**Kick-off memo: passive shoulder support exoskeleton**

Assembly fitters and maintenance crews who work overhead tire first in the shoulders. We want a passive exoskeleton, worn like a backpack over working clothes, that carries part of the weight of both upper arms. It must need no charging.

**Support**
- At the strongest setting it bears 3.5 kg of arm and tool at each arm cuff with the arm level, and nothing with the arm hanging.
- At least six strengths, the weakest no more than 75% of the strongest. They are set with the 6 mm hexagon key (ISO 2936) that crews carry, at no more than 3 N m.

**Freedom and fit**
- The arm moves from 15° behind hanging to 160° up, and 80° out to the side. It swings through 100° in the horizontal plane. Each shoulder may drift 40 mm sideways.
- Waists of 870 to 1,020 mm and upper arms of 310 to 360 mm round. Back length adjusts by 70 mm, in steps of 25 mm or less.
- No wider than 600 mm with the arms hanging and the shoulders drawn in, for work between racks.
- Mass: 3.0 kg.

**Safety and duty**
- One person puts it on alone. Each arm support can be held out of the way, and freed, with a finger push of 10 N or less.
- Stops and locks stand a 100 N pull by hand at the cuff. A support that is let go at full strength comes to rest undamaged.
- One million lifts per arm before worn parts are replaced.
- Workshop dust and splashes. The pads at back and arms come off without tools for washing.

**Business**
- 300 a year, at a works cost of about 1,500 euros. Processes and suppliers are open.

---

## What the arm asks for

The 3.5 kg is 35 N at the cuff. With the cuff at the outer end of its rail, 151 mm from the shoulder's flexion axis, that is 35 × 0.151 = 5.3 N m. I allow an estimated 0.8 N m for the support's own weight and for friction, so the mechanism must give about 6.1 N m. The need follows the sine of the lift: none hanging, most when level, less overhead.

## Taking the load past the shoulders

A yoke on the shoulders would put all 70 N back on the joints that we want to relieve. A strut from hip to upper arm is lighter. But with the hip 450 mm below the shoulder and the cuff 150 mm from it, the strut must grow from 300 to 600 mm, which leaves a two-part telescope almost no overlap.

So a T-shaped back frame leads the load to a lumbar plate and belt. Both arms tilt it with 2 × 35 × 0.275 = 19 N m. Over the 0.44 m from lumbar pad to crossbar that is a push of only about 45 N.

## Joints that follow a moving shoulder

The centre of a ball joint would have to lie inside the body. Each side therefore gets a chain: a slide along the crossbar, an abduction pivot, an upright swing hinge and the flexion axis. The support springs act on the last alone.

- **Slide.** The load tips the carriage about its rail with 35 × 0.25 = 8.8 N m. A plain slider as high as the 46 mm crossbar would see 8.8 / 0.046 = 190 N at each edge, and at a friction of 0.15 need 57 N to move. A size 12 ball rail avoids this. Its travel is 95 − 45.4 = 49.6 mm. An elastic cord draws each carriage inward, and a cord lock sets the resting width.
- **Abduction.** One crossed roller bearing, 20 × 36 × 8 mm, takes the tilt within 8 mm of depth. It is rated at 43 N m static.
- **Swing.** An 8 mm pin runs in four flanged polymer bushes, with solid stop faces 120° apart.

Both links are milled 7075 aluminium. The outer one lies in a step of the torque box, so its 6 mm add nothing to the width.

## Springs that rest at dead centre

A torsion spring that is slack with the arm down pushes hardest at full lift, where the need is least. Instead, two extension springs pull on a 17 mm crank. With the arm down their line passes through the crank's centre, so there is no torque.

A crank turned one to one gives 3.0 N m at 135° of lift. A pair of gears with 33 and 39 teeth slows it to 0.85 and gives 4.2 N m there. Near 80° the springs pull with 487 N on a lever of 14.9 mm: 487 × 0.0149 × 0.846 = 6.1 N m.

Each spring has 2.8 mm wire, 18 mm outside, and 6.9 N/mm. At 44.9 mm of stretch it pulls with 310 N. A hook would bend at 16 × 310 × 15.2 / (π × 2.8³) = 1,090 MPa and break first, so the end coils screw on to threaded plugs.

## An overhung pull of 620 N

The springs pull 16.4 mm beside the crank's main bearing, and a needle bearing sits 12.2 mm beyond it. The needle bearing takes 620 × 16.4 / 12.2 = 0.83 kN of 2.75 static. The 6903 takes 1.45 kN of 2.55.

The cuff hangs 93.5 mm inboard of the box's seam. Its 35 N therefore tilts the main hub, whose two bearings stand 20.5 mm apart: 35 × 96.5 / 20.5 = 165 N on the inner one.

An aluminium chassis carries the springs' forces. The arm-side cover holds the inner bearing and the cuff's rail, so it bears the cuff's load; the outer casing mainly encloses. O-rings at hub and dial and a stepped seam keep dirt out.

## Eight levels on a cam

A screw would set the strength steplessly, but slowly and with no clicks to count. Here the springs' far end pulls a roller against two stepped cams. One turn of the key within 280° covers eight levels, from 4.1 to 6.1 N m, and each hollow holds itself. The steepest ramp rises 2.05 mm in 32°, so the key needs 620 × 0.00367 = 2.3 N m plus friction.

## Held back, stopped and let go

Swung 20° back, past dead centre, the springs hold the box against its stop. A finger lever then pushes a pawl into a notch in the crank, at about 6 N.

A box that is let go gets 6.9 × (44.9² − 13.1²) / 1000 = 12.7 J from its springs; an estimated 11 J reach the stop. A polyurethane buffer is to take them within the 15° of overrun, which needs 11 / 0.0057 = 1.9 kN on average. The steel stop arm is screwed to the link through hub and gear, so the blow bypasses the gear teeth.

## Frame and shells at 300 a year

A hand-laid carbon frame would be lighter. But it costs hours of labour each time, and its ribs and screw bosses would have to be bonded in. The cost aim decides for injection-moulded PA6-GF30 with 2 mm walls. A glued and screwed 0.8 mm aluminium plate closes it into a stiff box.

Lumbar plate, socket and box shells are moulded in the same grade, the joint covers in PC-ABS. Bearing and seal seats are cut afterwards. Most of the loaded small pieces are milled or turned; the gears are hobbed from 16MnCr5 and case-hardened. Hub, outer link, gears, pawl and cams serve both sides, which also saves cost.

Bearings, rails, buckles and press studs are bought. There are no cables or hoses, only the two elastic cords.

## Fitting the wearer

A sprung 6 mm pin sets the back height in five holes 20 mm apart. Webbing is clamped to frame and plate, so neither the back pad nor the lumbar pad bears the harness. The pads at back, waist and cuff lie on hook tape. The cuff is an open cup on a size 9 rail, 52 mm long, with 23 mm of travel. A 70 mm rail from the same inner end would let it slide out to 169 mm, where it would bear only 5.3 / 0.169 = 31 N of the 35 N.

## Building and opening it

1. Build each chassis with its bearings, gears, hub and bridge; add crank and lock.
2. Fit the dial and the first cam. Slip in the spring pack at the lowest level and full lift, when only 2 mm of stretch is left; add the second cam.
3. Screw the cuff's rail to the arm-side cover, then slide its carriage on, which hides the middle screw. Close the shells with five screws; add the cuff.
4. Screw the rails to the frame and slide their carriages on. Close the frame and thread the cords.
5. Fit lumbar plate, harness and pads, then the joint chains, and last the boxes.

For service the cuff is taken off first, and then the arm-side cover by its five screws. The hub's tail slips out of its bearing by hand.

## Check against the brief

- **Lift, 3.5 kg:** not shown; by calculation there is nothing to spare at the elbow end of the cuff's rail, 151 mm out: 5.3 / 0.151 = 35 N. At the rail's middle it is 5.3 / 0.139 = 38 N. The cuff's 23 mm of travel is to be tried on wearers. The lift at the outer stop must be measured, since the 5.3 N m hangs on my estimate of 0.8 N m for own weight and friction. If it falls short, the outer stop must move inward.
- **No charging:** met; only springs store energy.
- **No support hanging:** met; the springs' lever is zero.
- **Strengths:** met, eight; the weakest is 67% of the strongest.
- **Key:** 2.3 N m plus friction, for which the bush and the dial's O-ring may take 0.7 N m. That is to be worked out, then tested; if they take more, the ramps must be flatter.
- **Movement:** met: −20 to 180° of lift, 90° to the side, 120° of swing, 47 mm of sideways drift.
- **Waist and arm:** laid out for 780 to 1,140 mm and 280 to 400 mm; to be tested on wearers.
- **Back length:** met, 80 mm in steps of 20.
- **Width:** not shown. The least is 2 × (205.8 + 52.5 + 3) = 523 mm, but it puts the arms' axes 284 mm apart, where the trunk is in the way. With 119.5 mm outside each axis, 600 mm leave 361 mm between them; wearers must be measured, and the box made slimmer if that is too little. The least width grows to 617 mm with both slides fully out.
- **Mass:** missed; estimated at 3.2 kg, and the dampers come on top. I know no cheap way to shed 0.2 kg and their mass, so I ask the buyer: may it weigh more, or shall I work out what a carbon frame saves and costs?
- **Finger push:** about 6 N; to be tested.
- **Putting on alone:** to be tested.
- **100 N pull:** to be tested. The lock then loads the gear teeth with 15.1 / 0.0165 = 0.9 kN. The strength of teeth, pawl and stops has to be calculated first.
- **Let go:** missed, since an empty cuff flies up beside the wearer's head with some 11 J. Whether the box comes to rest undamaged is to be calculated for buffer and stop arm, and tested at the top level; the buffer has little margin. Each box needs a damper that leaves the arm free at working pace, but slows an empty cuff until a hit does no harm; its size and place have to be worked out, and it adds mass.
- **One million lifts, dust and splashes:** to be tested. Before that I must work out the springs' fatigue, as a full lift swings their wire between 690 and 200 MPa.
- **Washing:** met for the pads at back, waist and cuffs; straps and belt stay on.
- **Cost:** not costed; it must be before release, with the moulds spread over the yearly 300. The moulded frame and the shared pieces serve it.

Still open before release:
- The springs pass the cover's corner with only 0.8 mm. Tolerances and the cover's give must be added up.
- The shoulder gear keeps 0.65 mm between screw holes and bore. It must be masked there, lest it harden through.
- The free abduction pivot relies on the wearer's arm to guide the box. With the arm level and straight ahead, the cuff stands 106 mm beside the pivot's axis: 35 × 0.106 = 3.7 N m bear on the arm, or on the −10° stop. Whether the pivot needs a spring is to be worked out.
- The frame needs a proof load: I estimate that a loaded cuff sinks 9 mm.

I have yet to put the dampers into the model below. It can't be released without them, nor before the buyer has answered on mass.

design.py (build123d, millimetres) builds the pieces and their assembly, and ends with product, the parts list, where each made piece names the folder of its shop programs. Its other words: bodies: what moves as one, the first standing still; joins: how the copies of a body hold; joints: a tree, each at 0 in the pose drawn; stops: copies that meet at the end of a range; loops: pins that close a linkage; couples: gears, screws, belts and cables; followers: pushed along until they touch; springs: their two ends; cables: drawn only; order: each copy with the way it comes from, and how far; show: about six seconds of the product at work; stands: false if it is held, hung or bolted down; slings: cloth or cord fast to two bodies; yearly: how many are made in a year; spec: the ratings, loads, sizes and flows of such a product; tools: tool points with their payload. Part 1 of 4:

FILE: design.py
"""Passive shoulder support exoskeleton: a T-frame on a lumbar belt, two chains of free joints and two spring torque boxes."""
import functools
import itertools
import math
from collections import defaultdict

from build123d import *


# ---- Pose: right side 1, left side -1
POSE = {1: dict(abduction=16, swing=47, flexion=144), -1: dict(abduction=5, swing=20, flexion=60)}
CUFF_POSE = {1: 5, -1: 3}  # how far each cuff stands from the middle of its rail
LEVEL = 6  # the support level that both dials are set to
CUFF_LIFT = 3.5  # kg of arm and tool that a cuff bears at the top level

# ---- Frame. Back coordinates: X across, Y up, Z out of the wearer's back
FRAME_WALL, FRAME_DRAFT, DECK, DECK_ROUND = 2, 1, 10, 4
FOOT_Y, SPINE_KNEE_Y, BAR_LOW_Y, BAR_TOP_Y, PIVOT_Y = 29, 205, 523, 587, 554
SPINE_FOOT, SPINE_NECK, ARMPIT_R = 46, 34, 30  # half widths
FACET_FOOT, FACET_NECK, RIDGE_Z = 26, 18, 21
WING_X, WING_ANGLE, WING_BEND_R, WING_LENGTH, WING_HALF = 58, 18, 20, 143, 23
CROWN_X, CROWN_Z, CROWN_END_Z = 88.5, 23, 12
CROWN = [(0, BAR_LOW_Y + 303, 300), (CROWN_X - 8, PIVOT_Y - 16, 8), (CROWN_X - 8, PIVOT_Y + 16, 8), (0, BAR_TOP_Y - 303, 300)]
SHIELD_Z, SHIELD_TOP, SHIELD_TIP, SHIELD_FLANK = 26, (30, 571, 10), (0, 516, 24), 22
CORD_LOCK_Y, CORD_LOCK_D, CORD_LOCK_H, CORD_STEM_D = 517, 28, 8, 14
CORD_D, CORD_PITCH, CORD_DROP, CORD_WAY = 3, 7, 90, (29, -13, 14)  # where a cord leaves the crown, in wing coordinates
# Ribs, glue and screws make one box of shell and plate. The plate bears 24 MPa at the rated lift, and would buckle at 160
CLOSING_T, BAR_RIM, RIB_T, RIB_DRAFT = 0.8, 3.5, 1.3, 0.5
CROSS_RIBS, RAIL_RIB_Y, SPINE_RIBS = 8, 4.4, [(260, 364), (380, 505)]
FRAME_BOSS_D, FRAME_PILOT_D, FRAME_PILOT_L = 7, 2.3, 7
BOSS_CORE = (1.8, 2)  # the wings' bosses are cored along the draw, and drilled square to the wing: diameter, and the depth where the two cross
SPINE_SCREWS = [(39.5, 250), (34.5, 365), (30, 480), (28, 581.5)]  # right half
WING_SCREWS = [(27.5, 24.5), (27.5, -24.5), (65, -22), (90, 20.5), (90, -20.5), (127.5, 18.5), (127.5, -18.5)]  # in wing coordinates
CORD_HATCH, FOOT_WINDOWS = (-15, 15, 510, 552), [(-37, -10, 39, 124), (10, 37, 39, 124)]  # the hatch, under the back pad, is for threading new cords
BACK_PAD_T, BACK_PAD_LOW_Y, BACK_PAD_SIDE, BACK_PAD_BAR = 6, 228, 8, 2
HEAD_ROOM_D = 6  # the pad is punched over the plate's screw heads
HEIGHT_PIN_Y, HEIGHT_PITCH, HEIGHT_HOLES = 195, 20, 5
HEIGHT_RANGE = HEIGHT_PITCH * (HEIGHT_HOLES - 1)
PEG_Y, PEG_D = 122, 6

# ---- Lumbar support
PLATE_T, SLIDE_PLAY = 2.5, 0.3
PLATE_Z = -CLOSING_T - SLIDE_PLAY
PAD_Z, PAD_T, PAD_FLAT, PAD_R, PAD_ANGLE = PLATE_Z - PLATE_T, 5, 62, 80, 36
SOCKET_Y, SOCKET_FLANGE, SOCKET_BOSS_H = (26, 206), 61, 9
SOCKET_SCREWS = [(x, y) for x in (-55, 55) for y in (48, 112, 176)]
SOCKET_Z = RIDGE_Z + SLIDE_PLAY + PLATE_T
PIN_D, PIN_COLLAR_D, PIN_STEM_D, PIN_PULL = 6, 8.6, 4, 4.4
PIN_SEAT_Z, PIN_SPRING_L, PIN_BOSS_Z, KNOB_D, KNOB_H = 23, 8.4, 33.4, 18, 4.5
PIN_SPRING = dict(wire=0.6, outer=7.5, active_coils=3, free_length=12)
PILLOW_Z, PILLOW_R, PILLOW_SAG, PILLOW_ROUND, PILLOW_WALL, PILLOW_H = 35, 200, 4, 16, 5, 224
PILLOW = [(0, 208, 204), (102, 82, 48), (124, 166, 27), (60, 196, 27)]  # right half, as circles that the outline runs round
PAD = [(0, 230, 230), (114, 82, 50), (138, 166, 29), (60, 197, 28)]  # the same in the flat
PLATE = [(0, 166, 150), (86, 74, 28), (106, 112, 18), (106, 168, 18), (52, 190, 16)]
PLATE_WINDOWS = [(-102, -68, 68, 166), (68, 102, 68, 166), (-42, 42, 33, 110), (-42, 42, 134, 188)]
SOCKET_WINDOWS = [(-22, 22, 42, 104), (-22, 22, 126, 170)]  # the bar between them backs the spine's foot at the highest setting
NOTCH_HALF, NOTCH_Y, NOTCH_R = 50, 184, 22
PILLOW_SEAM, SEAM_W, SEAM_DEEP = 17, 1.6, 0.8  # the seam round the cover's face, from its edge
STRAP_GATE = (98, 100, 4.2)  # the cover's rim is relieved for the straps: beyond X, above Y, so high
TAB_AT, TAB_R, TAB_T, TAB_LEAN, TAB_LENGTH = (72, 184), 17, 1.5, -11, 62
SNAP_D, SNAP_LIFT, SNAP_GRIP, SNAP_POST_D, SNAP_PULL = 13, 2, 3.4, 4, 2.4  # a closed stud holds its layers so far apart, and squeezes foam to its grip

# ---- Belt and straps
BELT_T, BELT_Z, BELT_FRONT, BELT_END_X, WEBBING_T = 5, 128, 232, 80, 1.2
BELT_WIDTHS = [118, 114, 92, 70, 58]
STRAP_T, STRAP_W, CHEST_Y, CHEST_STRAP_Z = 5, 50, 234, 520
SIDE_STRAP_W, CHEST_STRAP_W, BELT_WEBBING_W = 25, 20, 50
BELT_TAIL, CHEST_TAIL, CHEST_ROOT_X = 45, 70, 125  # the belt draws from 780 to 1140 round
# Webbing is clamped to the lumbar plate and the frame, so that no pad bears the harness
CLAMP_ALONG, CLAMP_SCREWS_Y, CLAMP_Y = 9, (BELT_Z - 12.5, BELT_Z + 12.5, 174), (102, 184)
ANCHOR_W, ANCHOR_Y, ANCHOR_BAR, STRAP_ROOT_Y = 40, (-12, 36), (10, 2), (7, 47)
BUCKLES = {50: dict(w=57, h=10, length=88, socket=61, slot=4.6, bar=5, wall=1.8, ring=9), 20: dict(w=26, h=7.5, length=48, socket=33, slot=3.2, bar=2.8, wall=1.3, ring=5)}
LADDER_L, LADDER_W, LADDER_H, LADDER_BAR, LADDER_SLOT, LOOP_L = 30, 32, 4, 4, 4.5, 46

# ---- Shoulder slide and abduction pivot. Wing coordinates: X along the wing, Y up, Z rearward
RAILS = {12: dict(length=95, high=8, waist=10, pitch=25, sink=4.5, top=13, gap=3, wide=27, long=45.4, block=32.4, holes=(20, 20), deep=3.5),  # the long carriage
         9: dict(length=52, high=6.5, waist=7.4, pitch=20, sink=3.5, top=10, gap=2, wide=20, long=28.9, block=18.9, holes=(10, 15), deep=3)}
PIVOT_S, SLIDE_IN, STOP_D, STOP_H, STOP_SEAT, STRIP_W, STRIP_T = 62, 3, 8, 9, 3, 8, 3
WING_STRIP_W, WING_STRIP_T, STRIP_POST_D = 10, 2, 5.5  # its posts reach through the wall, so that the rail is clamped on metal
RAIL_S = PIVOT_S - SLIDE_IN + (RAILS[12]["length"] - RAILS[12]["long"]) / 2
HUB_Z, HUB_D, HUB_T, HUB_SINK, AXLE_SHOULDER_D, AXLE_CAP_T, AXLE_TAP = DECK + RAILS[12]["top"], 56, 4, 2, 23.5, 3.2, 8.2
HUB_PLAN = [(30, 23.5), (10, 23.5, 6), (-19, 22, 4.5), (-19, -22, 4.5), (10, -23.5, 6), (30, -23.5)]
CORD_EYES, EYE_MOUTH_D = [(-15, -18), (-15, 18)], 4.8  # beside the carriage, one for each hand, and countersunk where the cord leaves
SLEEVE_D, SLEEVE_L = 5, 2.5  # a sleeve crimped on the cord's end lies in the lower eye
PIVOT_BEARING, ROLLER_CIRCLE, PIVOT_NIP = (20, 36, 8), 27.7, 0.05  # crossed rollers: 10.6 N m at the rated lift, of 43 static
LINK_Z, LINK_RIB_Z, LINK_WEB, LINK_LIP = 27.5, 35, 3, 1.5
LINK_HEAD_R, LIMIT_R, LIMIT_ANGLE, LIMIT_PIN_D, PIN_PLAY = 20.5, 23, -40, 5, 0.3
LINK_LOW_Y, BLOCK_X, BLOCK_Z = -39.7, 70.5, (22, 38)
LINK_ARM = [(45, LINK_LOW_Y + 20, 20), (BLOCK_X + 1, LINK_LOW_Y, 0), (BLOCK_X + 1, -1, 0), (64, 36, -37)]  # as circles that the outline runs round
LINK_POCKET = [(30, -19, 4.5), (42, -25, 5), (62, -25, 5), (62, -10, 5), (31, -2, 4.5)]
KEEPER_R, KEEPER_EAR_R, KEEPER_SCREWS, KEEPER_BORE, KEEPER_T, KEEPER_TAP = 21, 3.6, 6, 31, 2, 5
ABDUCTION_RANGE = (-10, 90)
DROP = [(1, 0, 33), (45, 58.5, 100), (110, -33.5, 8), (110, -6.5, 8), (72, 36.5, -35)]  # the teardrop cover
DROP_WALL, DROP_RIM_Z, DROP_END_X, DROP_ROUND, DROP_DRAFT = 1.5, 24, 69.5, 4.5, 1.5
DROP_CROWN, DROP_CROWN_R, DROP_CROWN_Y = [(-40, 43.5), (8, 47), (125, 33)], 260, -12
DROP_BADGE, BADGE_H, BADGE_FLANK = [(0, 1, 24), (42, 0, 7)], 1, 50  # the raised teardrop on its head
DROP_SCREWS, DROP_SCREW_Z, DROP_TAP = (50, 63), 31.2, 5.5

# ---- Swing hinge and outer link. Link coordinates: X outward, Y forward, Z along the hinge pin
HINGE_AT = (88, -20, 26)
KNUCKLE_R, KNUCKLE_FLOOR, LINK_H, HINGE_D, HINGE_HEAD, BUSH_D = 7.6, 8.2, 42, 8, (12, 1.5), 10
KNUCKLE_MID, KNUCKLE_T, BUSH_FLANGE, HINGE_PLAY, STOP_FLANK = 7, 9.2, 1, 0.05, 5.5
KNUCKLE_GAP = KNUCKLE_T + 2 * (BUSH_FLANGE + HINGE_PLAY)
KNUCKLE_Z = (KNUCKLE_MID + KNUCKLE_GAP) / 2
ARM_ANGLE, ARM_T, ARM_BEND_R, ARM_NECK, SWING_HALF = 46, 6, 30, (30, 60), 60  # the neck: where it ends, its radius
SWING_RANGE = (ARM_ANGLE - WING_ANGLE - SWING_HALF, ARM_ANGLE - WING_ANGLE + SWING_HALF)
ARM_X, SHOULDER_Y = 46.5, 105  # the arm's inner face; the flexion axis
ARM_WEB, ARM_POCKET, CAP_POCKET = 2.2, (43, 30, 30), (-28, 21, 34)  # middle, length, height
FLUTE, FLUTE_DEEP = (42, 32, 12), 0.6  # on the slanted outer face
CAP_L, CAP_T, CAP_ROUND, CAP_TAP = 41, 3, 2.4, 7

# ---- Torque box. Box coordinates: X along the arm from the flexion axis, Y forward, Z outward from the seam
# It keeps out dust and splashes: O-rings at the hub and the dial, labyrinths at the seam and the lever
BOX_HALF, BOX_WALL, BOX_ROUND, BOX_DRAFT, SEAM_H, SEAM_LIP, SEAM_PLAY = 23, 1.8, 14, 1.5, 1.5, 0.8, 0.2
COVER_DEEP = 23.8  # on the arm side, where the springs swing 0.8 clear of the cover's corner
DIAL_AT, SEAL_BORE, SEAL_GROOVE_D, SEAL_GROOVE_W, SEAL_PLAY = (175, -9), 30, 27.5, 1.9, 0.5  # O-rings 27 x 1.5, squeezed 17%
BOX = [(2, 0, 36.5), (122, -136.5, -100), (*DIAL_AT, 35), (105, -213.5, 250)]
ARM_Z, STEP_Z, STEP_HALF = 17, 16.5, 21.5
FLEXION_RANGE, OVERRUN = (-20, 180), 15  # a box that is let go runs so much further, into the buffer
BOX_SCREWS = [(-8, -28), (172, -36.5), (-22, 19), (188, 14), (108, 27)]
PILOTS, PILOT_D, PILOT_L, PILOT_SINK = BOX_SCREWS[:2], 6.5, 1.2, 1.3  # spigots, cut with the seals' bores, locate the casing on the chassis
LUG_R, LUG_T, BOSS_D, WELL_D, WELL_Z, TIE_W, TIE_GAP = 4.5, 3, 7.5, 6.2, -1.3, 5.6, 1.1
# The mechanism, down to the cuff
MODULE, PRESSURE_ANGLE, BACKLASH, GEAR_Z, GEAR_FACE, GEAR_ANGLE = 1, 20, 0.08, 9, 5, 9  # the last: the way from the flexion axis to the spring gear
SHOULDER_GEAR, SPRING_GEAR = dict(teeth=33, kept=25, hub=14), dict(teeth=39, kept=24, hub=11)  # sectors
GEAR_WEB_R, GEAR_WEB_Z, GEAR_WEB_ROUND, STUB_NECK_D = 15.5, 11, 1, 8.3
RATIO, CENTRES = SHOULDER_GEAR["teeth"] / SPRING_GEAR["teeth"], MODULE * (SHOULDER_GEAR["teeth"] + SPRING_GEAR["teeth"]) / 2
FLANGE_Z, CHASSIS_Z, HUB_DECK, GEAR_DECK, RIB_Z, POST_Z, LUG_Z, CHASSIS_BLEND = -2, 1.2, 6.2, 8.8, 13, 14.5, 16, 2.5
HUB_RING_R, GEAR_RING_R, STRUT_W, STRUT_RIB, DIAL_BOSS_R = 15.5, 18, 14, 4.5, 8  # the strut is a T: 40 MPa at the top level
BEARINGS = {"688": (8, 16, 5), "6802": (15, 24, 5), "6903": (17, 30, 7)}  # ISO 15; the 6903 bears 1.45 kN at most, of 2.55 static
LIP, INNER_BEARING_Z, MAIN_BEARING_Z = 1.2, -20, 0.5
NEEDLE_L, NEEDLE_WALL, STUB_D, STUB_BEARING_Z = 8, 2, 8, 12.9  # HK0608, and HK0808 on the stub: 0.83 kN at most, of 2.75 static
HUB_SEAT_D, HUB_PILOT_D, HUB_PILOT_Z, RING_R, RING_HOLES, RING_SINK = 17, 12, 21, 10.75, 8, 0.5
HUB_HOLLOW = (4.5, 28)  # diameter, depth from the tail
BRIDGE_T, BRIDGE_BOSS_R, POST_R, POST_W, POST_SCREWS, POST_DOWELS, POST_TAP = 5, 8.5, 27, 7, (-32, 32), (-11, 11), 6
CRANK_R, CRANK_T, CRANK_EAR_R, CRANK_BOSS_R, CRANK_SCREW_R, CRANK_DOWEL_R = 17, 3, 5, 4.4, 5, 5.6
CRANK_PIN_D, CRANK_PIN_HEAD, E_CLIP = 6, (8, 1), (4, 9, 0.7)  # DIN 6799: groove, outside, thickness
STOP_RING_R, STOP_T, FINGER_ANGLE, FINGER_R, FINGER_T, FINGER_ROUND, REST_SPAN = 14, 2.5, 213, (17.9, 24.6), 7, 1, (11, 19)
BUFFER_R, BUFFER_BACK, BUFFER_T = (18.6, 28), 81, 10  # polyurethane rubber of 95 Shore A, squeezed 45% at the end of the overrun
DOWEL_D, POST_REAM, CRANK_REAM, RING_REAM = 3, 4.1, 2.3, 2  # each dowel lies captive between the steps of its holes
RIM_R, RIM_CUT, NOTCH_DEEP, NOTCH_W, CRANK_WINDOW = 20.5, (30, 128), 2.5, 5, (13.8, 158, 275, 7)  # the window: radius, from, to, width
PAWL_AT, PAWL_T, PAWL_SHIM, PAWL_ANGLE, PAWL_THROW, PAWL_HUB_R = (8.5, 20.5), 2, 0.5, 115, 12, 4.5
PLUNGER_D, PLUNGER_L, BALL_D, BALL_OUT = 5, 12, 3, 0.9
DETENT_AT, DETENT_D, DETENT_BOSS_R, PLUNGER_SET = (10.5, 7.5), 2, 4, 0.3  # the ball is set so far in, at 8 N; the lever shifts at about 6 N
PAWL_PIVOT_D, PAWL_PIVOT_L, PAWL_SINK, PAWL_BOSS_R = 4, 10, 4, 3.6  # the screw's shoulder is sunk, so that its neck bears no bending
LEVER_T, LEVER_ANGLE, LEVER_L, LEVER_W, LEVER_PIN_AT, LEVER_PIN_D, LEVER_NOTCH = 3.4, 108, 21, 5, (-7, 0), 2, (-4.5, 7.5)
BAFFLE_SPAN, BAFFLE_W, BAFFLE_GAP = (73, 106), 2.4, 0.6  # the lever's arc behind the notch, about the box's head
SPRING_Z, SPRING_PITCH, BRACKET_R, BRACKET_T, EAR_X, EAR_W, NOSE_X, NOSE_W = -11.7, 25, 7, 8, (1, 5.6), 7, 12, 5.4
# Close wound without initial tension, and screwed 2.25 turns on to a plug at each end: no hooks.
# 6.9 N/mm each, stretched 2 mm at least and 45 at most (310 N, 690 MPa): 4.1 to 6.1 N m near 80 degrees
SPRING = dict(wire=2.8, outer=18, active_coils=26, free_length=85.4)
PLUG_D, PLUG_L, PLUG_FOOT = 14, 6.3, (7, 1.6)  # the thread's pitch is the wire
ROD_D, ROD_L, STUB_L, TUBE_D, TUBE_BORE, TUBE_L, NOSE_DEEP, GLUE_GAP = 2.8, 73, 11, 4, 3, 68, 5, 0.1
LEVELS, LEVEL_ANGLE, LEVEL_LOW, LEVEL_STEP = 8, 40, 11.3, 1.6
CREST_H, CREST_ANGLE, CREST_R, LOBE_END = 0.45, 8, 2, 18  # an even ramp rises to a crest so far above and before each hollow: 2.3 N m on the steepest
CAM_T, CAM_GAP, CAM_SHAFT_D, CAM_FLATS, CAM_BUSH_D, COLLAR_D, CROSS_PIN_D = 2, 0.1, 10, 8, 12, 14, 6
CAM_HOLE = (CAM_SHAFT_D + 0.05, CAM_FLATS + 0.05, 1.6)  # length, width, corner
SLIDER_T, SLIDER_W, SLIDER_L, SLIDER_HUB_R, FORK_R, SLIDER_OVER = 11.2, 15, 35, 6.5, 4.8, 0.4
GUIDE_PIN_D, GUIDE_SLOT_W, GUIDE_Y, GUIDE_WALL = 4, 4.1, 10, 2.2
ROLLER_RING = (9, 1.3)  # one on each side of the needle cup keeps the cross pin in the slider
KEY_AF, KEY_DEEP = 6, 5.5  # for a 6 mm hexagon key, ISO 2936
DIAL_HUB_D, DIAL_T, DIAL_Z, DIAL_RECESS, TICK_R, TICK_W, TICK_DEEP = 19, 5, 23.6, (13, 21, 0.8), (11.8, 13.6), 1, 0.3
DIAL_PIN_D, DIAL_PIN_Z, DIAL_PIN_OUT, DIAL_STOP_R = 3, 15.2, 12.5, (10.2, 12.5)
SHAFT_SEAL_Z, SHAFT_GROOVE_D = 19.2, 12.4  # O-ring 10 x 1.5, squeezed 18%
CUFF_AT, RAIL_PAD_H, RAIL_PAD_W = (139, -6), 2.7, 15  # the rail's middle; its outer stop holds the cuff within 151 of the flexion axis, for the full lift
CUFF_R, CUFF_T, CUFF_W, CUFF_WRAP, CUFF_SHIFT = 55, 2, 34, 130, 11  # an open cup
CUFF_PAD_T, CUFF_PAD_W, CUFF_PAD_SPAN = 5, 64, (-100, 200)  # angles from the box round behind the arm
# Hook tape on the shell and the pad takes the strap anywhere, for arms of 280 to 400 round; the press stud lets it go at once
CUFF_STRAP_T, CUFF_STRAP_W, CUFF_STRAP_SPAN, CUFF_SNAP_ANGLE = 1.5, 42, (70, 312), 298

# ---- Standard parts, holes and fits
CLEAR, CORE, SUNK_HEAD = {3: 3.4, 4: 4.5, 5: 5.5}, {3: 2.5, 4: 3.3, 5: 4.2}, {3: 6.72, 4: 8.96, 5: 11.2}
INSERT_D, INSERT_L, WASHER = 4, 6, (7, 3.2, 0.5)
CIRCLIPS = {8: (0.8, 3.2, 1.5, 1.2, 2.4, 7.6, 1.8), 15: (1, 3.6, 2.2, 1.7, 3.4, 14.3, 3.3)}  # DIN 471
TIGHT, RUNNING, LEAD = 0.03, 0.03, 0.4  # on a shaft's diameter; a lead-in chamfer
UNDERSIZE, M6_OVER, K5_OVER, PLASTIC_TIGHT = 0.02, 0.005, 0.01, 0.06  # the seat of a pressed pin or bearing; the pin itself; a journal; a bearing's seat in plastic
BOND_GAP, REAM_STOCK = 0.02, 0.2  # an outer ring slips into its seat, with retaining compound
FAR = 400


def sin(angle):
    return math.sin(math.radians(angle))


def cos(angle):
    return math.cos(math.radians(angle))


def tan(angle):
    return math.tan(math.radians(angle))


def polar(radius, angle, centre=(0, 0)):
    return (centre[0] + radius * cos(angle), centre[1] + radius * sin(angle))


def bearing_of(start, end):
    return math.degrees(math.atan2(end[1] - start[1], end[0] - start[0]))


# ---- Sizes that follow from those above
GEAR_AT = polar(CENTRES, GEAR_ANGLE)
PULL_ANGLE = bearing_of(GEAR_AT, DIAL_AT)  # the springs' line at dead centre
MID_FLEXION = 90 - GEAR_ANGLE  # both sectors mesh at their middles
LEVEL_RADII = [LEVEL_LOW + LEVEL_STEP * k for k in range(LEVELS)]
CAM_Z = SPRING_Z + SLIDER_T / 2 + CAM_GAP
COLLAR_Z = CAM_Z + CAM_T
SPRING_X = EAR_X[1] + PLUG_FOOT[1]  # from a bracket's pin to the springs' ends
CUFF_SEAT_Z = -COVER_DEEP - RAIL_PAD_H


def crank_angle(flexion):
    return PULL_ANGLE + 180 + RATIO * flexion


SECTOR_OFFSET = GEAR_ANGLE + 180 - crank_angle(MID_FLEXION)  # from the crank to the middle of the spring gear's teeth


def spring_ends(side):
    """The crank pin and the slider's pivot."""
    return polar(CRANK_R, crank_angle(POSE[side]["flexion"]), GEAR_AT), polar(LEVEL_RADII[LEVEL - 1] - SLIDER_L, PULL_ANGLE, DIAL_AT)


def spring_length(side):
    return round(math.dist(*spring_ends(side)) - 2 * SPRING_X, 2)


def rail_holes(size):
    rail = RAILS[size]
    count = (rail["length"] - 10) // rail["pitch"] + 1  # none is nearer than 5 to an end
    return [rail["pitch"] * (k - (count - 1) / 2) for k in range(count)]


def rail_stops(size):
    return [way * (RAILS[size]["length"] + STOP_D) / 2 for way in (-1, 1)]


def carriage_holes(size):
    along, across = RAILS[size]["holes"]
    return [(a * along / 2, b * across / 2) for a in (-1, 1) for b in (-1, 1)]


# ---- Sketch and feature helpers
def belt(circles, inset=0.0):
    """The face inside a belt that runs anticlockwise round circles (x, y, r); r < 0 is a hollow, r = 0 a corner."""
    circles = [(x, y, r - inset if r else 0) for x, y, r in circles]
    pairs = list(zip(circles, circles[1:] + circles[:1]))
    ways = [bearing_of(a, b) - math.degrees(math.asin((b[2] - a[2]) / math.dist(a[:2], b[:2]))) for a, b in pairs]
    edges = []
    for k, (a, b) in enumerate(pairs):
        way, onward = ways[k], ways[(k + 1) % len(ways)]
        edges.append(Edge.make_line(polar(a[2], way - 90, a), polar(b[2], way - 90, b)))
        if b[2]:
            sweep = (onward - way) % 360 - (360 if b[2] < 0 else 0)
            edges.append(Edge.make_three_point_arc(*(polar(b[2], way - 90 + sweep * t, b) for t in (0, 0.5, 1))))
    return Face(Wire(edges))


def both_sides(circles):
    """A right half, listed from the bottom up, with its mirror image."""
    return circles + [(-x, y, r) for x, y, r in circles[::-1] if x]


def contour(corners):
    """The face inside a polygon whose corners (x, y) may carry a radius (x, y, r)."""
    circles = []
    for before, here, after in zip(corners[-1:] + corners[:-1], corners, corners[1:] + corners[:1]):
        way = bearing_of(before, here)
        turn = (bearing_of(here, after) - way + 180) % 360 - 180
        radius = math.copysign(here[2], turn) if len(here) > 2 else 0
        circles.append((*polar(radius / cos(turn / 2), way + turn / 2 + 90, here), radius))
    return belt(circles)


def prism(face, low, high, taper=0, mode=Mode.ADD, plane=Plane.XY):
    """Extrudes a face from one height to another; it narrows on its way by taper."""
    solid = extrude(face, amount=abs(high - low), dir=(0, 0, 1), taper=taper, mode=Mode.PRIVATE)
    add((solid if high > low else solid.mirror(Plane.XY)).moved(plane.offset(low).location), mode=mode)


def rounds(diameter, low, high, places=((0, 0),), mode=Mode.ADD, draft=0):
    """Cylinders along Z; with draft they widen from low to high."""
    wide = diameter / 2 + tan(draft) * abs(high - low)
    with Locations(*[(x, y, (low + high) / 2) for x, y in places]):
        if draft:
            Cone(*((diameter / 2, wide) if high > low else (wide, diameter / 2)), abs(high - low), mode=mode)
        else:
            Cylinder(diameter / 2, abs(high - low), mode=mode)


def holes(diameter, low, high, places=((0, 0),), draft=0):
    rounds(diameter, low, high, places, Mode.SUBTRACT, draft)


def countersinks(size, face, way, places, below=0):
    """Holes for ISO 10642 screws whose heads lie in the face at that height, which looks along way, or so far below it."""
    holes(CLEAR[size], -FAR, FAR, places)
    holes(CLEAR[size], face - way * ((SUNK_HEAD[size] - CLEAR[size]) / 2 + below), face, places, draft=45)


def tapped(size, face, floor, places=((0, 0),)):
    """Blind threads from a face down to floor, and their core holes three pitches further."""
    holes(size, face, floor, places)
    holes(CORE[size], face, floor + math.copysign(3 * (size - CORE[size]), floor - face), places)


def dowel_holes(face, floor, end, places):
    """Reamed from a face down to floor; the pilot holes go on to end."""
    holes(DOWEL_D, face, floor, places)
    holes(DOWEL_D - REAM_STOCK, face, end, places)


def turned(profile, bore=0):
    """Revolves (diameter, z) corners about Z."""
    corners = [(bore, profile[0][1]), *profile, (bore, profile[-1][1])]
    revolve(Plane.XZ * Face(Wire.make_polygon([(d / 2, z) for d, z in corners])), Axis.Z)


def turned_piece(profile, bore=0):
    with BuildPart() as piece:
        turned(profile, bore)
    return piece.part


def groove(diameter, floor, low, width):
    return [(diameter, low), (floor, low), (floor, low + width), (diameter, low + width)]


def clip_groove(diameter, low):
    sizes = CIRCLIPS[round(diameter)]
    return groove(diameter, sizes[5], low, sizes[0] + 0.1)


def oblong(x0, x1, y0, y1, radius=0):
    return contour([(x0, y0, radius), (x1, y0, radius), (x1, y1, radius), (x0, y1, radius)])


def blended(faces, radius):
    """Faces joined into one, with its inside corners rounded."""
    face = faces[0].fuse(*faces[1:]).faces()[0]
    round_about = lambda corner: sum(face.is_inside(polar(0.1, 10 * k + 1, tuple(corner))) for k in range(36))
    return face.fillet_2d(radius, [corner for corner in face.vertices() if round_about(corner) > 19])


def arc_slot(centre, radius, start, end, width):
    """A slot with round ends along an arc."""
    mid = (start + end) / 2
    rim = lambda r, angles: Edge.make_three_point_arc(*(polar(r, a, centre) for a in angles))
    tip = lambda a, turn: Edge.make_three_point_arc(*(polar(width / 2, a + turn + t, polar(radius, a, centre)) for t in (0, 90, 180)))
    return Face(Wire([rim(radius + width / 2, (start, mid, end)), tip(end, 0), rim(radius - width / 2, (end, mid, start)), tip(start, 180)]))


def barrel(points, axis):
    """The solid under an arc through three points, turned 150 degrees round an axis."""
    foot = [axis.position + axis.direction * (Vector(p) - axis.position).dot(axis.direction) for p in (points[2], points[0])]
    corners = [Vector(points[2]), *foot, Vector(points[0])]
    section = Face(Wire([Edge.make_three_point_arc(*points), *(Edge.make_line(a, b) for a, b in zip(corners, corners[1:]))]))
    return Solid.revolve(section.rotate(axis, -75), 150, axis)


def edges_on_top(part, height):
    """The outer edges of the faces that look up and reach above that height."""
    tops = [f for f in part.faces() if f.normal_at().Z > 0.5 and f.bounding_box().max.Z > height]
    edges = [e for f in tops for e in f.edges()]
    return [e for e in edges if sum(e.is_same(other) for other in edges) == 1]


def other_hand(piece, about=Plane.XZ):
    with BuildPart() as part:
        add(piece.mirror(about))
    return part.part


def folded(flat, folds, thickness):
    """Sheet about the XY plane, bent in turn along +X at each fold (x, y, skew, angle, radius of the middle layer); a positive angle folds up."""
    place, rest, solids = Location(), flat, []
    for x, y, skew, angle, radius in folds:
        line, length = Pos(x, y) * Rot(0, 0, skew), radius * math.radians(abs(angle))
        axis = Axis((-length / 2, 0, math.copysign(radius, angle)), (0, -math.copysign(1, angle), 0))
        local = rest.moved(line.inverse())
        before, rest = (local.split(Plane.YZ.offset(way * length / 2), keep) for way, keep in ((-1, Keep.BOTTOM), (1, Keep.TOP)))
        if before:
            solids.append(Solid.extrude(before.moved(Pos(0, 0, -thickness / 2)), (0, 0, thickness)).moved(place * line))
        breaks = sorted({-length / 2, length / 2, *(round(v.X, 6) for v in local.vertices() if abs(v.X) < length / 2 - 0.01)})
        for start, end in zip(breaks, breaks[1:]):
            count, sections, spans = 6 + int((end - start) / radius * 4), [], set()
            for k in range(count + 1):
                at = start + (end - start) * (1 - cos(180 * k / count)) / 2
                probe = min(max(at, -length / 2 + 1e-5), length / 2 - 1e-5)
                across = [v.Y for e in local.intersect(Edge.make_line((probe, -2 * FAR), (probe, 2 * FAR))) for v in e.vertices()]
                spans.add((round(min(across), 3), round(max(across), 3)))
                corners = [(-length / 2, v, z * thickness / 2) for v, z in ((min(across), -1), (max(across), -1), (max(across), 1), (min(across), 1))]
                sections.append(Wire.make_polygon(corners).rotate(axis, abs(angle) * (at / length + 0.5)))
            bend = Solid.revolve(Face(sections[0]), abs(angle) * (end - start) / length, axis) if len(spans) == 1 else Solid.make_loft(sections)
            solids.append(bend.moved(place * line))
        place = place * line * Pos(axis.position) * Rot(0, -angle, 0) * Pos(-length / 2, 0, -axis.position.Z) * line.inverse()
        rest = rest and rest.moved(line)
    if rest:
        solids.append(Solid.extrude(rest.moved(Pos(0, 0, -thickness / 2)), (0, 0, thickness)).moved(place))
    return solids[0].fuse(*solids[1:], tol=1e-3) if solids[1:] else solids[0]


def strap(course, widths):
    """The flat, the folds and the starting plane of a strap through points (place, face's normal from there on or None, bend radius)."""
    points = [Vector(c[0]) for c in course]
    ways = [(b - a).normalized() for a, b in zip(points, points[1:])]
    square = lambda hint, way: (Vector(hint) - way * Vector(hint).dot(way)).normalized()
    normal = square(course[0][1], ways[0])
    start, here, heading, folds, ribs = Plane(points[0], ways[0], normal), (0, 0), 0, [], [((0, 0), 0, 1)]
    for k in range(1, len(ways)):
        hint, radius, before, after = *course[k][1:], ways[k - 1], ways[k]
        axis = (normal.cross(square(hint, after)) if hint else normal.cross(after - before)).normalized()
        axis *= math.copysign(1, axis.dot(normal.cross(before)))
        turned_normal = after.cross(axis).normalized()
        angle = -math.degrees(math.atan2(normal.cross(turned_normal).dot(axis), normal.dot(turned_normal)))
        skew_in, skew_out = (-math.degrees(math.asin(axis.dot(way))) for way in (before, after))
        short = radius * (tan(abs(angle) / 2) - math.radians(abs(angle)) / 2)
        middle = polar(-short, heading + skew_in, polar((points[k] - points[k - 1]).length, heading, here))
        folds.append((*middle, heading + skew_in, angle, radius))
        ribs.append((middle, heading + (skew_in - skew_out) / 2, cos((skew_in - skew_out) / 2)))
        here, heading, normal = polar(-short, heading + skew_in, middle), heading + skew_in - skew_out, turned_normal
    ribs.append((polar((points[-1] - points[-2]).length, heading, here), heading, 1))
    widths = widths if isinstance(widths, list) else [widths] * len(ribs)
    edges = [[polar(w / 2 / lean, way + turn, at) for (at, way, lean), w in zip(ribs, widths)] for turn in (-90, 90)]
    return Face(Wire.make_polygon(edges[0] + edges[1][::-1])), folds, start


def punched(flat, places, diameter):
    return (flat - [Face(Wire.make_circle(diameter / 2)).moved(Pos(*place)) for place in places]).face()


def sheet_piece(flat, folds, thickness):
    with BuildPart() as piece:
        add(folded(flat, folds, thickness))
    return piece.part


def symmetric_sheet_piece(flat, fold, thickness, height):
    """Sheet with the same fold on both sides of X = 0, its middle layer at that height."""
    with BuildPart() as piece:
        add(folded(flat.split(Plane.YZ), [fold], thickness).moved(Pos(0, 0, height)))
        mirror(about=Plane.YZ)
    return piece.part


# ---- Frame
WING = Pos(WING_X, PIVOT_Y) * Rot(0, WING_ANGLE, 0)  # in back coordinates


def swept_back(flat_half, angle, radius, height):
    """All that lies in front of a surface which is flat at that height and sweeps forward at both sides."""
    knee = flat_half + radius * tan(angle / 2)
    tip = height - (FAR / 2 - knee) * tan(angle)
    section = contour([(-FAR / 2, -FAR), (FAR / 2, -FAR), (FAR / 2, tip), (knee, height, radius), (-knee, height, radius), (-FAR / 2, tip)])
    return Solid.extrude(Plane.XZ.offset(FAR / 4) * section, (0, 2 * FAR, 0))


def before_wings(height):
    return swept_back(WING_X - WING_BEND_R * tan(WING_ANGLE / 2), WING_ANGLE, WING_BEND_R + height, height)


def tee(tip_x, low_y=FOOT_Y, spine=0, bar=0):
    """The frame's outline, as circles; spine and bar widen it."""
    foot = [(SPINE_FOOT + spine - 8, low_y + 8, 8)] + [(SPINE_FOOT - 200, SPINE_KNEE_Y, 200)] * (low_y < SPINE_KNEE_Y)
    return both_sides([*foot, (SPINE_NECK + spine + ARMPIT_R, BAR_LOW_Y - bar - ARMPIT_R, -ARMPIT_R), (tip_x - 12, PIVOT_Y - WING_HALF - bar + 12, 12),
                       (tip_x - 12, PIVOT_Y + WING_HALF + bar - 12, 12), (0, BAR_TOP_Y + bar - 500, 500)])


def ridge(grow, stations):
    """The spine's raised middle through stations (y, half width, facet, height), grown all round."""
    sections = []
    for y, half, facet, height in stations:
        flank = bearing_of((facet, height), (half - DECK_ROUND - 1, DECK))
        shift, low = grow * tan(-flank / 2), DECK - FRAME_WALL - 1
        base = facet + shift + (height + grow - low) / tan(-flank)
        sections.append((Plane.XZ.offset(-y) * contour([(-base, low), (base, low), (facet + shift, height + grow, 8 + grow), (-facet - shift, height + grow, 8 + grow)])).outer_wire())
    return Solid.make_loft(sections, ruled=True)


@functools.cache
def frame_body(inset):
    """The frame as one solid that runs on past its rim, less inset all round."""
    deep = -WING_LENGTH * sin(WING_ANGLE) - 3
    with BuildPart() as deck:
        outline = tee(WING_X + WING_LENGTH * cos(WING_ANGLE) + 2, bar=inset * (1 - BAR_RIM / FRAME_WALL))
        prism(belt(outline, inset + deep * tan(FRAME_DRAFT)), deep, DECK + 1, FRAME_DRAFT)
        add(before_wings(DECK - inset), mode=Mode.INTERSECT)
        fillet(edges_on_top(deck.part, deep + 1), DECK_ROUND - inset)
    with BuildPart() as crown:
        prism(belt(both_sides(CROWN), inset), -5, CROWN_Z + 1, 9)
        arch = (CROWN_X**2 / (CROWN_Z - CROWN_END_Z) + CROWN_Z - CROWN_END_Z) / 2
        with Locations((0, PIVOT_Y, CROWN_Z - arch)):
            Cylinder(arch - inset, FAR, rotation=(90, 0, 90), mode=Mode.INTERSECT)
        fillet(edges_on_top(crown.part, 0), 4.5 - inset)
    with BuildPart() as shield:
        prism(belt(both_sides([SHIELD_TIP, SHIELD_TOP]), inset - 3 * tan(SHIELD_FLANK)), DECK - 1 - inset, SHIELD_Z - inset, SHIELD_FLANK)
        fillet(shield.edges().group_by(Axis.Z)[-1], 3 - inset)
    with BuildPart() as body:
        add(deck.part)
        add(ridge(-inset, [(FOOT_Y + 6, SPINE_FOOT, FACET_FOOT, RIDGE_Z), (SPINE_KNEE_Y, SPINE_FOOT, FACET_FOOT, RIDGE_Z), (BAR_LOW_Y - ARMPIT_R, SPINE_NECK, FACET_NECK, RIDGE_Z), (PIVOT_Y - 12, SPINE_NECK, FACET_NECK, RIDGE_Z)])
            .split(Plane((0, FOOT_Y + 10 + inset, DECK), z_dir=(0, cos(20), -sin(20)))))
        add([crown.part, shield.part])
    return body.part


def in_wing(x, y, z):
    return Plane(WING).from_local_coords((x, y, z))


STRIP_POSTS = [(RAIL_S + x, 0) for x in sorted(rail_holes(12) + rail_stops(12))]
ANCHOR_SCREWS = STRIP_POSTS[1:3]
ANCHOR_X = sum(x for x, _ in ANCHOR_SCREWS) / 2


def wing_holes():
    """(place, way in, diameter, depth) of the holes for the nut strip's posts, the plate's screws and the cord, in the right wing."""
    wing = Plane(WING)
    posts = [(in_wing(*at, DECK), -wing.z_dir, STRIP_POST_D + 0.1, DECK - WING_STRIP_T) for at in STRIP_POSTS]
    pilots = [(in_wing(*at, 0), wing.z_dir, FRAME_PILOT_D, FRAME_PILOT_L) for at in WING_SCREWS]
    return posts + pilots + [(in_wing(*CORD_WAY), -wing.x_dir, CORD_D + 1, 10)]


def frame_ribs():
    """The frame's ribs and screw bosses. Under the rail a ladder of ribs leads its load to the side walls, and seats the nut strip."""
    def rib(face, low, high):
        prism(face, high, low, RIB_DRAFT)

    half, pitch = RIB_T / 2 + 0.1, RAILS[12]["pitch"] / 2
    stations = [in_wing(RAIL_S + pitch * (k - (CROSS_RIBS - 1) / 2), 0, DECK / 2) for k in range(CROSS_RIBS)]
    start, tip = in_wing(STRIP_POSTS[0][0] - 2, 0, DECK / 2), in_wing(WING_LENGTH + 4, 0, 0)
    with BuildPart() as ribs:
        for at in stations:
            rib(oblong(at.X - half, at.X + half, BAR_LOW_Y, BAR_TOP_Y), at.Z - DECK, at.Z + DECK)
        for y in (PIVOT_Y - RAIL_RIB_Y, PIVOT_Y + RAIL_RIB_Y):
            rib(oblong(start.X, tip.X, y - half - 0.2, y + half + 0.2), tip.Z, start.Z + DECK)
        for at in (in_wing(*at, FRAME_PILOT_L / 2) for at in WING_SCREWS):
            rounds(FRAME_BOSS_D, at.Z - DECK, at.Z + 2 * DECK, [(at.X, at.Y)], draft=RIB_DRAFT)
        rounds(FRAME_BOSS_D - 0.5, 0, CROWN_Z, SPINE_SCREWS, draft=RIB_DRAFT)
        seat = oblong(0, WING_LENGTH + 4, -WING_STRIP_W / 2 - 0.2, WING_STRIP_W / 2 + 0.2)
        prism(seat, WING_STRIP_T, -DECK, -3, Mode.SUBTRACT, Plane(WING))
        mirror(about=Plane.YZ)
        for low, high in SPINE_RIBS:
            rib(oblong(-half - 0.05, half + 0.05, low, high), 0, RIDGE_Z)
        add(frame_body(FRAME_WALL / 2), mode=Mode.INTERSECT)
    return ribs.part


@functools.cache
def frame_moulding():
    with BuildPart() as frame:
        add(frame_body(0))
        add(frame_body(FRAME_WALL), mode=Mode.SUBTRACT)
        add(frame_ribs())
        add(before_wings(0), mode=Mode.SUBTRACT)
        holes(FRAME_PILOT_D, 0, FRAME_PILOT_L, [(way * x, y) for x, y in SPINE_SCREWS for way in (-1, 1)])
        for at in (in_wing(*at, BOSS_CORE[1]) for at in WING_SCREWS):
            holes(BOSS_CORE[0], at.Z - DECK, at.Z + FRAME_PILOT_L - BOSS_CORE[1], [(at.X, at.Y), (-at.X, at.Y)])
        holes(CORD_STEM_D, DECK, FAR, [(0, CORD_LOCK_Y)])
        holes(PIN_D + 0.2, DECK, FAR, [(0, HEIGHT_PIN_Y - HEIGHT_PITCH * k) for k in range(HEIGHT_HOLES)])
    return frame.part


def make_frame_shell():
    drills = {(d, depth): turned_piece([(d, -3), (d, depth), (0.01, depth + d / 2 / tan(59))]) for _, _, d, depth in wing_holes()}
    with BuildPart() as frame:
        add(frame_moulding())
        for at, way, diameter, depth in wing_holes():
            drill = drills[diameter, depth].moved(Plane(at, z_dir=way).location)
            add([drill, drill.mirror(Plane.YZ)], mode=Mode.SUBTRACT)
    return frame.part


def wing_fold(height):
    """The fold of a sheet whose middle layer lies at that height."""
    radius = WING_BEND_R + height
    return (WING_X - WING_BEND_R * tan(WING_ANGLE / 2) + radius * math.radians(WING_ANGLE) / 2, PIVOT_Y, 0, -WING_ANGLE, radius)


def unrolled(x, y, height):
    """Where a place on the right wing lies in the flat of such a sheet."""
    fold, _, _, angle, radius = wing_fold(height)
    return (fold - radius * math.radians(angle) / 2 + x - WING_BEND_R * tan(WING_ANGLE / 2), PIVOT_Y + y)


def screws_in_flat(height, on_wing=WING_SCREWS):
    return [(way * x, y) for x, y in SPINE_SCREWS + [unrolled(*at, height) for at in on_wing] for way in (-1, 1)]


def closing_plate_flat():
    slot = Pos(0, PEG_Y - HEIGHT_RANGE / 2) * SlotOverall(HEIGHT_RANGE + PEG_D, PEG_D + 0.4, rotation=90, mode=Mode.PRIVATE)
    screws = screws_in_flat(-CLOSING_T / 2, WING_SCREWS + ANCHOR_SCREWS)
    return punched(belt(tee(WING_X + WING_LENGTH + 2)) - slot - [oblong(*window, 10) for window in (CORD_HATCH, *FOOT_WINDOWS)], screws, CLEAR[3])


def make_closing_plate():
    return symmetric_sheet_piece(closing_plate_flat(), wing_fold(-CLOSING_T / 2), CLOSING_T, -CLOSING_T / 2)


def back_pad_flat():
    """Notched for the shoulder straps' anchors."""
    x, y = unrolled(ANCHOR_X, ANCHOR_Y[0] - 1, -CLOSING_T - BACK_PAD_T / 2)
    notches = [oblong(way * x - STRAP_W / 2 - 1, way * x + STRAP_W / 2 + 1, y, 2 * FAR, 1) for way in (-1, 1)]
    return (belt(tee(WING_X + WING_LENGTH - 8, BACK_PAD_LOW_Y, BACK_PAD_SIDE, BACK_PAD_BAR)) - notches).face()


def make_back_pad():
    height = -CLOSING_T - BACK_PAD_T / 2
    return symmetric_sheet_piece(punched(back_pad_flat(), screws_in_flat(height), HEAD_ROOM_D), wing_fold(height), BACK_PAD_T, height)


# ---- Lumbar support
def before_pad(height=0):
    return swept_back(PAD_FLAT, PAD_ANGLE, PAD_R + height, PAD_Z + height)


def on_plate_end(y):
    """The plane of a belt clamp's screw on the plate's front face, with Z pointing at the wearer."""
    x, z = polar(CLAMP_ALONG, -PAD_ANGLE, polar(PAD_R, 90 - PAD_ANGLE, (PAD_FLAT, PAD_Z - PAD_R)))
    return Plane((x, y, z), x_dir=(0, 1, 0), z_dir=(-sin(PAD_ANGLE), 0, -cos(PAD_ANGLE)))


@functools.cache
def plate_moulding():
    with BuildPart() as plate:
        prism(belt(both_sides(PLATE)), -40, 0, 1.5)
        add(before_pad(PLATE_T), mode=Mode.INTERSECT)
        add(before_pad(), mode=Mode.SUBTRACT)
        rounds(PEG_D - 0.1, PLATE_Z + 4, PLATE_Z, [(0, PEG_Y)], draft=1)
        holes(PEG_D / 2, PAD_Z, PLATE_Z + 4, [(0, PEG_Y)])
        for window in PLATE_WINDOWS:
            prism(oblong(*window, 10), 0, -40, 1.5, Mode.SUBTRACT)
        countersinks(3, PAD_Z, -1, SOCKET_SCREWS)
    return plate.part


def make_lumbar_plate():
    countersunk = turned_piece([(CLEAR[3], -PLATE_T - 1), (CLEAR[3], (CLEAR[3] - SUNK_HEAD[3]) / 2), (SUNK_HEAD[3], 0), (SUNK_HEAD[3], 1)])
    with BuildPart() as plate:
        add(plate_moulding())
        for hole in (countersunk.moved(on_plate_end(y).location) for y in CLAMP_SCREWS_Y):
            add([hole, hole.mirror(Plane.YZ)], mode=Mode.SUBTRACT)
    return plate.part


def socket_body(grow):
    """The spine's foot, grown, as a long bar."""
    side, top = SPINE_FOOT + grow, RIDGE_Z + grow
    section = contour([(-side - 1, -30), (side + 1, -30), (side + 0.2, DECK - 1 + grow * 0.5, 3 + grow), (FACET_FOOT + grow * 0.4 + 1, top, 6 + grow),
                       (-FACET_FOOT - grow * 0.4 - 1, top, 6 + grow), (-side - 0.2, DECK - 1 + grow * 0.5, 3 + grow)])
    return Solid.extrude(Plane.XZ.offset(FAR / 8) * section, (0, FAR, 0))

def make_spine_socket():
    with BuildPart() as socket:
        add(socket_body(SLIDE_PLAY + PLATE_T))
        prism(Face.make_rect(FAR, 2 * FAR), PLATE_Z, PLATE_Z + PLATE_T)
        prism(contour([(-SOCKET_FLANGE, SOCKET_Y[0], 6), (SOCKET_FLANGE, SOCKET_Y[0], 6), (SOCKET_FLANGE, SOCKET_Y[1] - 16, 4), (NOTCH_HALF, SOCKET_Y[1], 4),
                       (-NOTCH_HALF, SOCKET_Y[1], 4), (-SOCKET_FLANGE, SOCKET_Y[1] - 16, 4)]), PLATE_Z, PIN_BOSS_Z, 1.5, Mode.INTERSECT)
        rounds(INSERT_D + 3.6, PLATE_Z + SOCKET_BOSS_H, PLATE_Z + 1, SOCKET_SCREWS, draft=1.5)
        rounds(PIN_COLLAR_D + 4, PIN_BOSS_Z, SOCKET_Z - 1, [(0, HEIGHT_PIN_Y)], draft=1.5)
        add(socket_body(SLIDE_PLAY), mode=Mode.SUBTRACT)
        for window in SOCKET_WINDOWS:
            prism(oblong(*window, 10), SOCKET_Z + 1, DECK, 2, Mode.SUBTRACT)
        holes(INSERT_D, PLATE_Z, PLATE_Z + INSERT_L + 1, SOCKET_SCREWS)
        holes(PIN_COLLAR_D + 0.3, PIN_SEAT_Z + PIN_SPRING_L, RIDGE_Z, [(0, HEIGHT_PIN_Y)], draft=0.6)
        holes(PIN_STEM_D + 0.3, RIDGE_Z, PIN_BOSS_Z, [(0, HEIGHT_PIN_Y)])
    return socket.part


PIN_STOP_Z = PIN_SEAT_Z + PIN_SPRING_L - PIN_PULL  # the spring's guide meets the boss before the spring goes solid
HEIGHT_PIN = [(PIN_D - 1, RIDGE_Z - 3.6), (PIN_D, RIDGE_Z - 3.1), (PIN_D, RIDGE_Z + 0.2), (PIN_COLLAR_D, RIDGE_Z + 0.2), (PIN_COLLAR_D, PIN_SEAT_Z), (PIN_D, PIN_SEAT_Z), (PIN_D, PIN_STOP_Z),
              (PIN_STEM_D + TIGHT, PIN_STOP_Z), (PIN_STEM_D + TIGHT, PIN_BOSS_Z + KNOB_H - LEAD), (PIN_STEM_D - LEAD, PIN_BOSS_Z + KNOB_H)]
KNOB = [(KNOB_D - 8, 0), (KNOB_D, 2.2), (KNOB_D, KNOB_H - 1), (KNOB_D - 4, KNOB_H)]


def make_height_pin():
    return turned_piece(HEIGHT_PIN)


def make_height_knob():
    return turned_piece(KNOB, PIN_STEM_D)


def coil(spring, length):
    with BuildPart() as tube:
        rounds(spring["outer"], 0, length)
        holes(spring["outer"] - 2 * spring["wire"], 0, length)
    return tube.part


def make_height_spring():
    return coil(PIN_SPRING, PIN_SPRING_L)


PAD_FOLD = (PAD_FLAT + (PAD_R - PAD_T / 2) * math.radians(PAD_ANGLE) / 2, 100, 0, -PAD_ANGLE, PAD_R - PAD_T / 2)


def lumbar_pad_flat():
    return belt(both_sides(PAD))


def make_lumbar_pad():
    return symmetric_sheet_piece(lumbar_pad_flat(), PAD_FOLD, PAD_T, PAD_Z - PAD_T / 2)


def pillow_crown(inset):
    spine = [(0, PILLOW_H * t, PILLOW_Z - inset - PILLOW_SAG * (2 * t - 1) ** 2) for t in (-0.1, 0.5, 1.1)]
    return barrel(spine, Axis((0, 0, PILLOW_Z - PILLOW_R), (0, 1, 0)))


@functools.cache
def pillow_body(inset):
    with BuildPart() as pillow:
        prism(belt(both_sides(PILLOW), inset), -62, PILLOW_Z + 1, 2)
        add(pillow_crown(inset), mode=Mode.INTERSECT)
        fillet(edges_on_top(pillow.part, 0), PILLOW_ROUND - inset)
    return pillow.part


def spine_notch():
    with BuildPart() as notch:
        prism(belt(both_sides([(0, NOTCH_Y + 110, 110), (NOTCH_HALF + 1.5 - NOTCH_R, NOTCH_Y + NOTCH_R + 5, NOTCH_R), (NOTCH_HALF + 1.5 - 6, PILLOW_H + 20, 6)])), PILLOW_Z + 2, PAD_Z - 2, 1)
    return notch.part


def on_pillow(x, y):
    """The plane that touches the lumbar cover there."""
    radius = PILLOW_R - PILLOW_SAG * (2 * y / PILLOW_H - 1) ** 2
    lean = math.degrees(math.atan(4 * PILLOW_SAG * (2 * y / PILLOW_H - 1) / PILLOW_H))
    return Pos(0, y, PILLOW_Z - PILLOW_R) * Rot(0, math.degrees(math.asin(x / radius)), 0) * Pos(0, 0, radius) * Rot(-lean, 0, 0)


def strap_gates():
    x, y, height = STRAP_GATE
    with BuildPart() as gates:
        prism(oblong(x, FAR / 2, y, FAR), 0, -FAR / 4, -2)
        mirror(about=Plane.YZ)
        add(before_pad(height), mode=Mode.INTERSECT)
    return gates.part


def make_lumbar_cover():
    with BuildPart() as seam:
        prism(belt(both_sides(PILLOW), PILLOW_SEAM), -FAR / 4, PILLOW_Z + 1)
        prism(belt(both_sides(PILLOW), PILLOW_SEAM + SEAM_W), -FAR / 4, PILLOW_Z + 1, mode=Mode.SUBTRACT)
        add(pillow_crown(SEAM_DEEP), mode=Mode.SUBTRACT)
        add(pillow_crown(-2), mode=Mode.INTERSECT)
    with BuildPart() as cover:
        add(pillow_body(0))
        for hollow in (pillow_body(PILLOW_WALL), before_pad(), spine_notch(), strap_gates(), seam.part):
            add(hollow, mode=Mode.SUBTRACT)
        holes(SNAP_POST_D, 0, FAR, [(way * (TAB_AT[0] - 0.5), TAB_AT[1]) for way in (-1, 1)])
    return cover.part


def tab_fold():
    """The tab turns over the cover's edge, and ends level on the pad's."""
    face, radius = Plane(on_pillow(*TAB_AT) * Pos(0, 0, SNAP_LIFT + TAB_T / 2)), PILLOW_ROUND + SNAP_LIFT
    lean, top = math.degrees(math.asin(face.z_dir.Y)), PAD[-1][1] + PAD[-1][2] + TAB_T / 2
    start = (top - face.origin.Y - radius * (1 - sin(lean))) / cos(lean)
    return (start + radius * math.radians(90 - lean) / 2, 0, 0, lean - 90, radius)


def snap_tab_flat():
    return punched(belt([(0, 0, TAB_R), (TAB_LENGTH, -TAB_LEAN - 12, 3), (TAB_LENGTH, -TAB_LEAN - 2, 3)]), [(0, 0)], SNAP_POST_D)


def make_snap_tab_right():
    return sheet_piece(snap_tab_flat(), [tab_fold()], TAB_T)


def make_snap_tab_left():
    return other_hand(make_snap_tab_right())


# ---- Belt and straps, in the product's coordinates
def on_pad_front(along, off, height):
    """A point off the lumbar pad's front face, so far along its straight end."""
    x, y = polar(along, PAD_ANGLE, polar(PAD_R - PAD_T - off, PAD_ANGLE - 90, (PAD_FLAT, PAD_R - PAD_Z)))
    return (x, y, height)


PAD_OUT = (sin(PAD_ANGLE), -cos(PAD_ANGLE), 0)
BACK = Rot(90, 0, 0)
RIBS, RIB_SLOPE, RIB_START_Z = [(166, 100), (167, 128)], 53.5, 166  # the side strap's way round the wearer, from above
ROOT_ALONG, ROOT_OFF, TIGHT_BEND = 2, -PAD_T - PLATE_T - WEBBING_T / 2, 1.5 * WEBBING_T  # webbing starts on the lumbar plate's rear face


def rib_points():
    plan = [on_pad_front(along, ROOT_OFF, 0)[:2] for along in (ROOT_ALONG, 46)] + RIBS
    runs = itertools.accumulate((math.dist(a, b) for a, b in zip(plan, plan[1:])), initial=0)
    return [Vector(*at, RIB_START_Z + run * tan(RIB_SLOPE)) for at, run in zip(plan, runs)]


LADDER_BAR_X = LADDER_L / 2 - LADDER_BAR - WEBBING_T / 2 - 0.1  # where webbing turns round a bar
LADDER_WAY, LADDER_LIFT = rib_points()[-1] - rib_points()[-2], LADDER_H / 2 + WEBBING_T
LADDER = Plane(rib_points()[-1], x_dir=LADDER_WAY, z_dir=(LADDER_WAY.Y, -LADDER_WAY.X, 0)).offset(LADDER_LIFT)  # X runs up to the shoulder strap


def on_ladder(x, z=0):
    return LADDER.from_local_coords((x, 0, z))


BELT_PLAN = [*(on_pad_front(along, BELT_T / 2, 0)[:2] for along in (24, 68)), (163, 168), (120, BELT_FRONT), (BELT_END_X, BELT_FRONT)]
BELT_BENDS = [0, 30, 60, 50, 0]


def belt_wing_layout():
    return strap([((*at, BELT_Z), None if k else PAD_OUT, radius) for k, (at, radius) in enumerate(zip(BELT_PLAN, BELT_BENDS))], BELT_WIDTHS)


def outside_belt(corner, before, after):
    """Where two lines meet that run outside the belt wing, so far from its middle layer before and after one of its corners."""
    way, onward = bearing_of(*BELT_PLAN[corner - 1:corner + 1]), bearing_of(*BELT_PLAN[corner:corner + 2])
    return polar((after - before * cos(onward - way)) / sin(onward - way), way, polar(before, way - 90, BELT_PLAN[corner]))


ON_PADDING, TAIL_GAP = (BELT_T + WEBBING_T) / 2, WEBBING_T + 0.1


def buckle_rise(size):
    """From the webbing that runs in under a buckle to the buckle's middle plane."""
    return 0.44 * BUCKLES[size]["h"] + WEBBING_T / 2


def through_buckle(size, y):
    """Up through the inner slot, tight over the bar, and down through the outer one: the tail is jammed under the end bar."""
    sizes = BUCKLES[size]
    bar, hug = sizes["length"] / 2 - 1.5 * sizes["bar"] - sizes["slot"], (sizes["bar"] + WEBBING_T) / 2 + 0.3
    inner, outer, top = bar - hug, bar + hug, y + 2 * buckle_rise(size)
    return [(at, TIGHT_BEND) for at in ((inner, y), (inner, top), (outer, top), (outer, y + TAIL_GAP))]


def belt_webbing_layout():
    """From the clamp on the lumbar plate round the belt wing, through the buckle, and back as a tail."""
    over = ON_PADDING + TAIL_GAP
    turn = outside_belt(3, over, over)
    plan = [(on_pad_front(ROOT_ALONG, ROOT_OFF, 0)[:2], 0), (outside_belt(1, BELT_T / 2 - ROOT_OFF, ON_PADDING), 12),
            *((outside_belt(k, ON_PADDING, ON_PADDING), BELT_BENDS[k] + ON_PADDING) for k in (2, 3)), *through_buckle(50, BELT_FRONT + ON_PADDING),
            (turn, BELT_BENDS[3] + over), (polar(BELT_TAIL, bearing_of(BELT_PLAN[3], BELT_PLAN[2]), turn), 0)]
    flat, folds, start = strap([((*at, BELT_Z), None if k else PAD_OUT, radius) for k, (at, radius) in enumerate(plan)], BELT_WEBBING_W)
    return clamp_holes(flat, start, CLAMP_SCREWS_Y[:2]), folds, start


def clamp_holes(flat, start, heights):
    return punched(flat, [tuple(start.to_local_coords(Vector(on_pad_front(CLAMP_ALONG, ROOT_OFF, y))))[:2] for y in heights], CLEAR[3])


def chest_strap_layout():
    y = CHEST_Y + ON_PADDING
    *turns, ((x, tail_y), radius) = through_buckle(20, y)
    plan = [((CHEST_ROOT_X, y), 0), *turns, ((x, tail_y), radius), ((x + CHEST_TAIL, tail_y), 0)]
    return strap([((*at, CHEST_STRAP_Z), None if k else (0, 1, 0), radius) for k, (at, radius) in enumerate(plan)], CHEST_STRAP_W)


def shoulder_strap_layout():
    wing = Plane(BACK * WING)
    root = [wing.from_local_coords((ANCHOR_X, y, -CLOSING_T - WEBBING_T - STRAP_T / 2)) for y in STRAP_ROOT_Y]
    return strap([(root[0], wing.z_dir, 0), (root[1], (0.2, -0.4, 0.9), 15), ((116, 76, 621), (0.15, 0, 1), 45), ((108, 160, 620), (0.08, 0.63, 0.77), 70),
                  ((96, CHEST_Y, 560), (0, 1, 0), 60), ((128, CHEST_Y, 466), (0.8, 0.5, -0.4), 20), (on_ladder(100), LADDER.z_dir, 20), (on_ladder(LADDER_L / 2 + 8), None, 0)],
                 [STRAP_W] * 6 + [40, LADDER_W + 2])
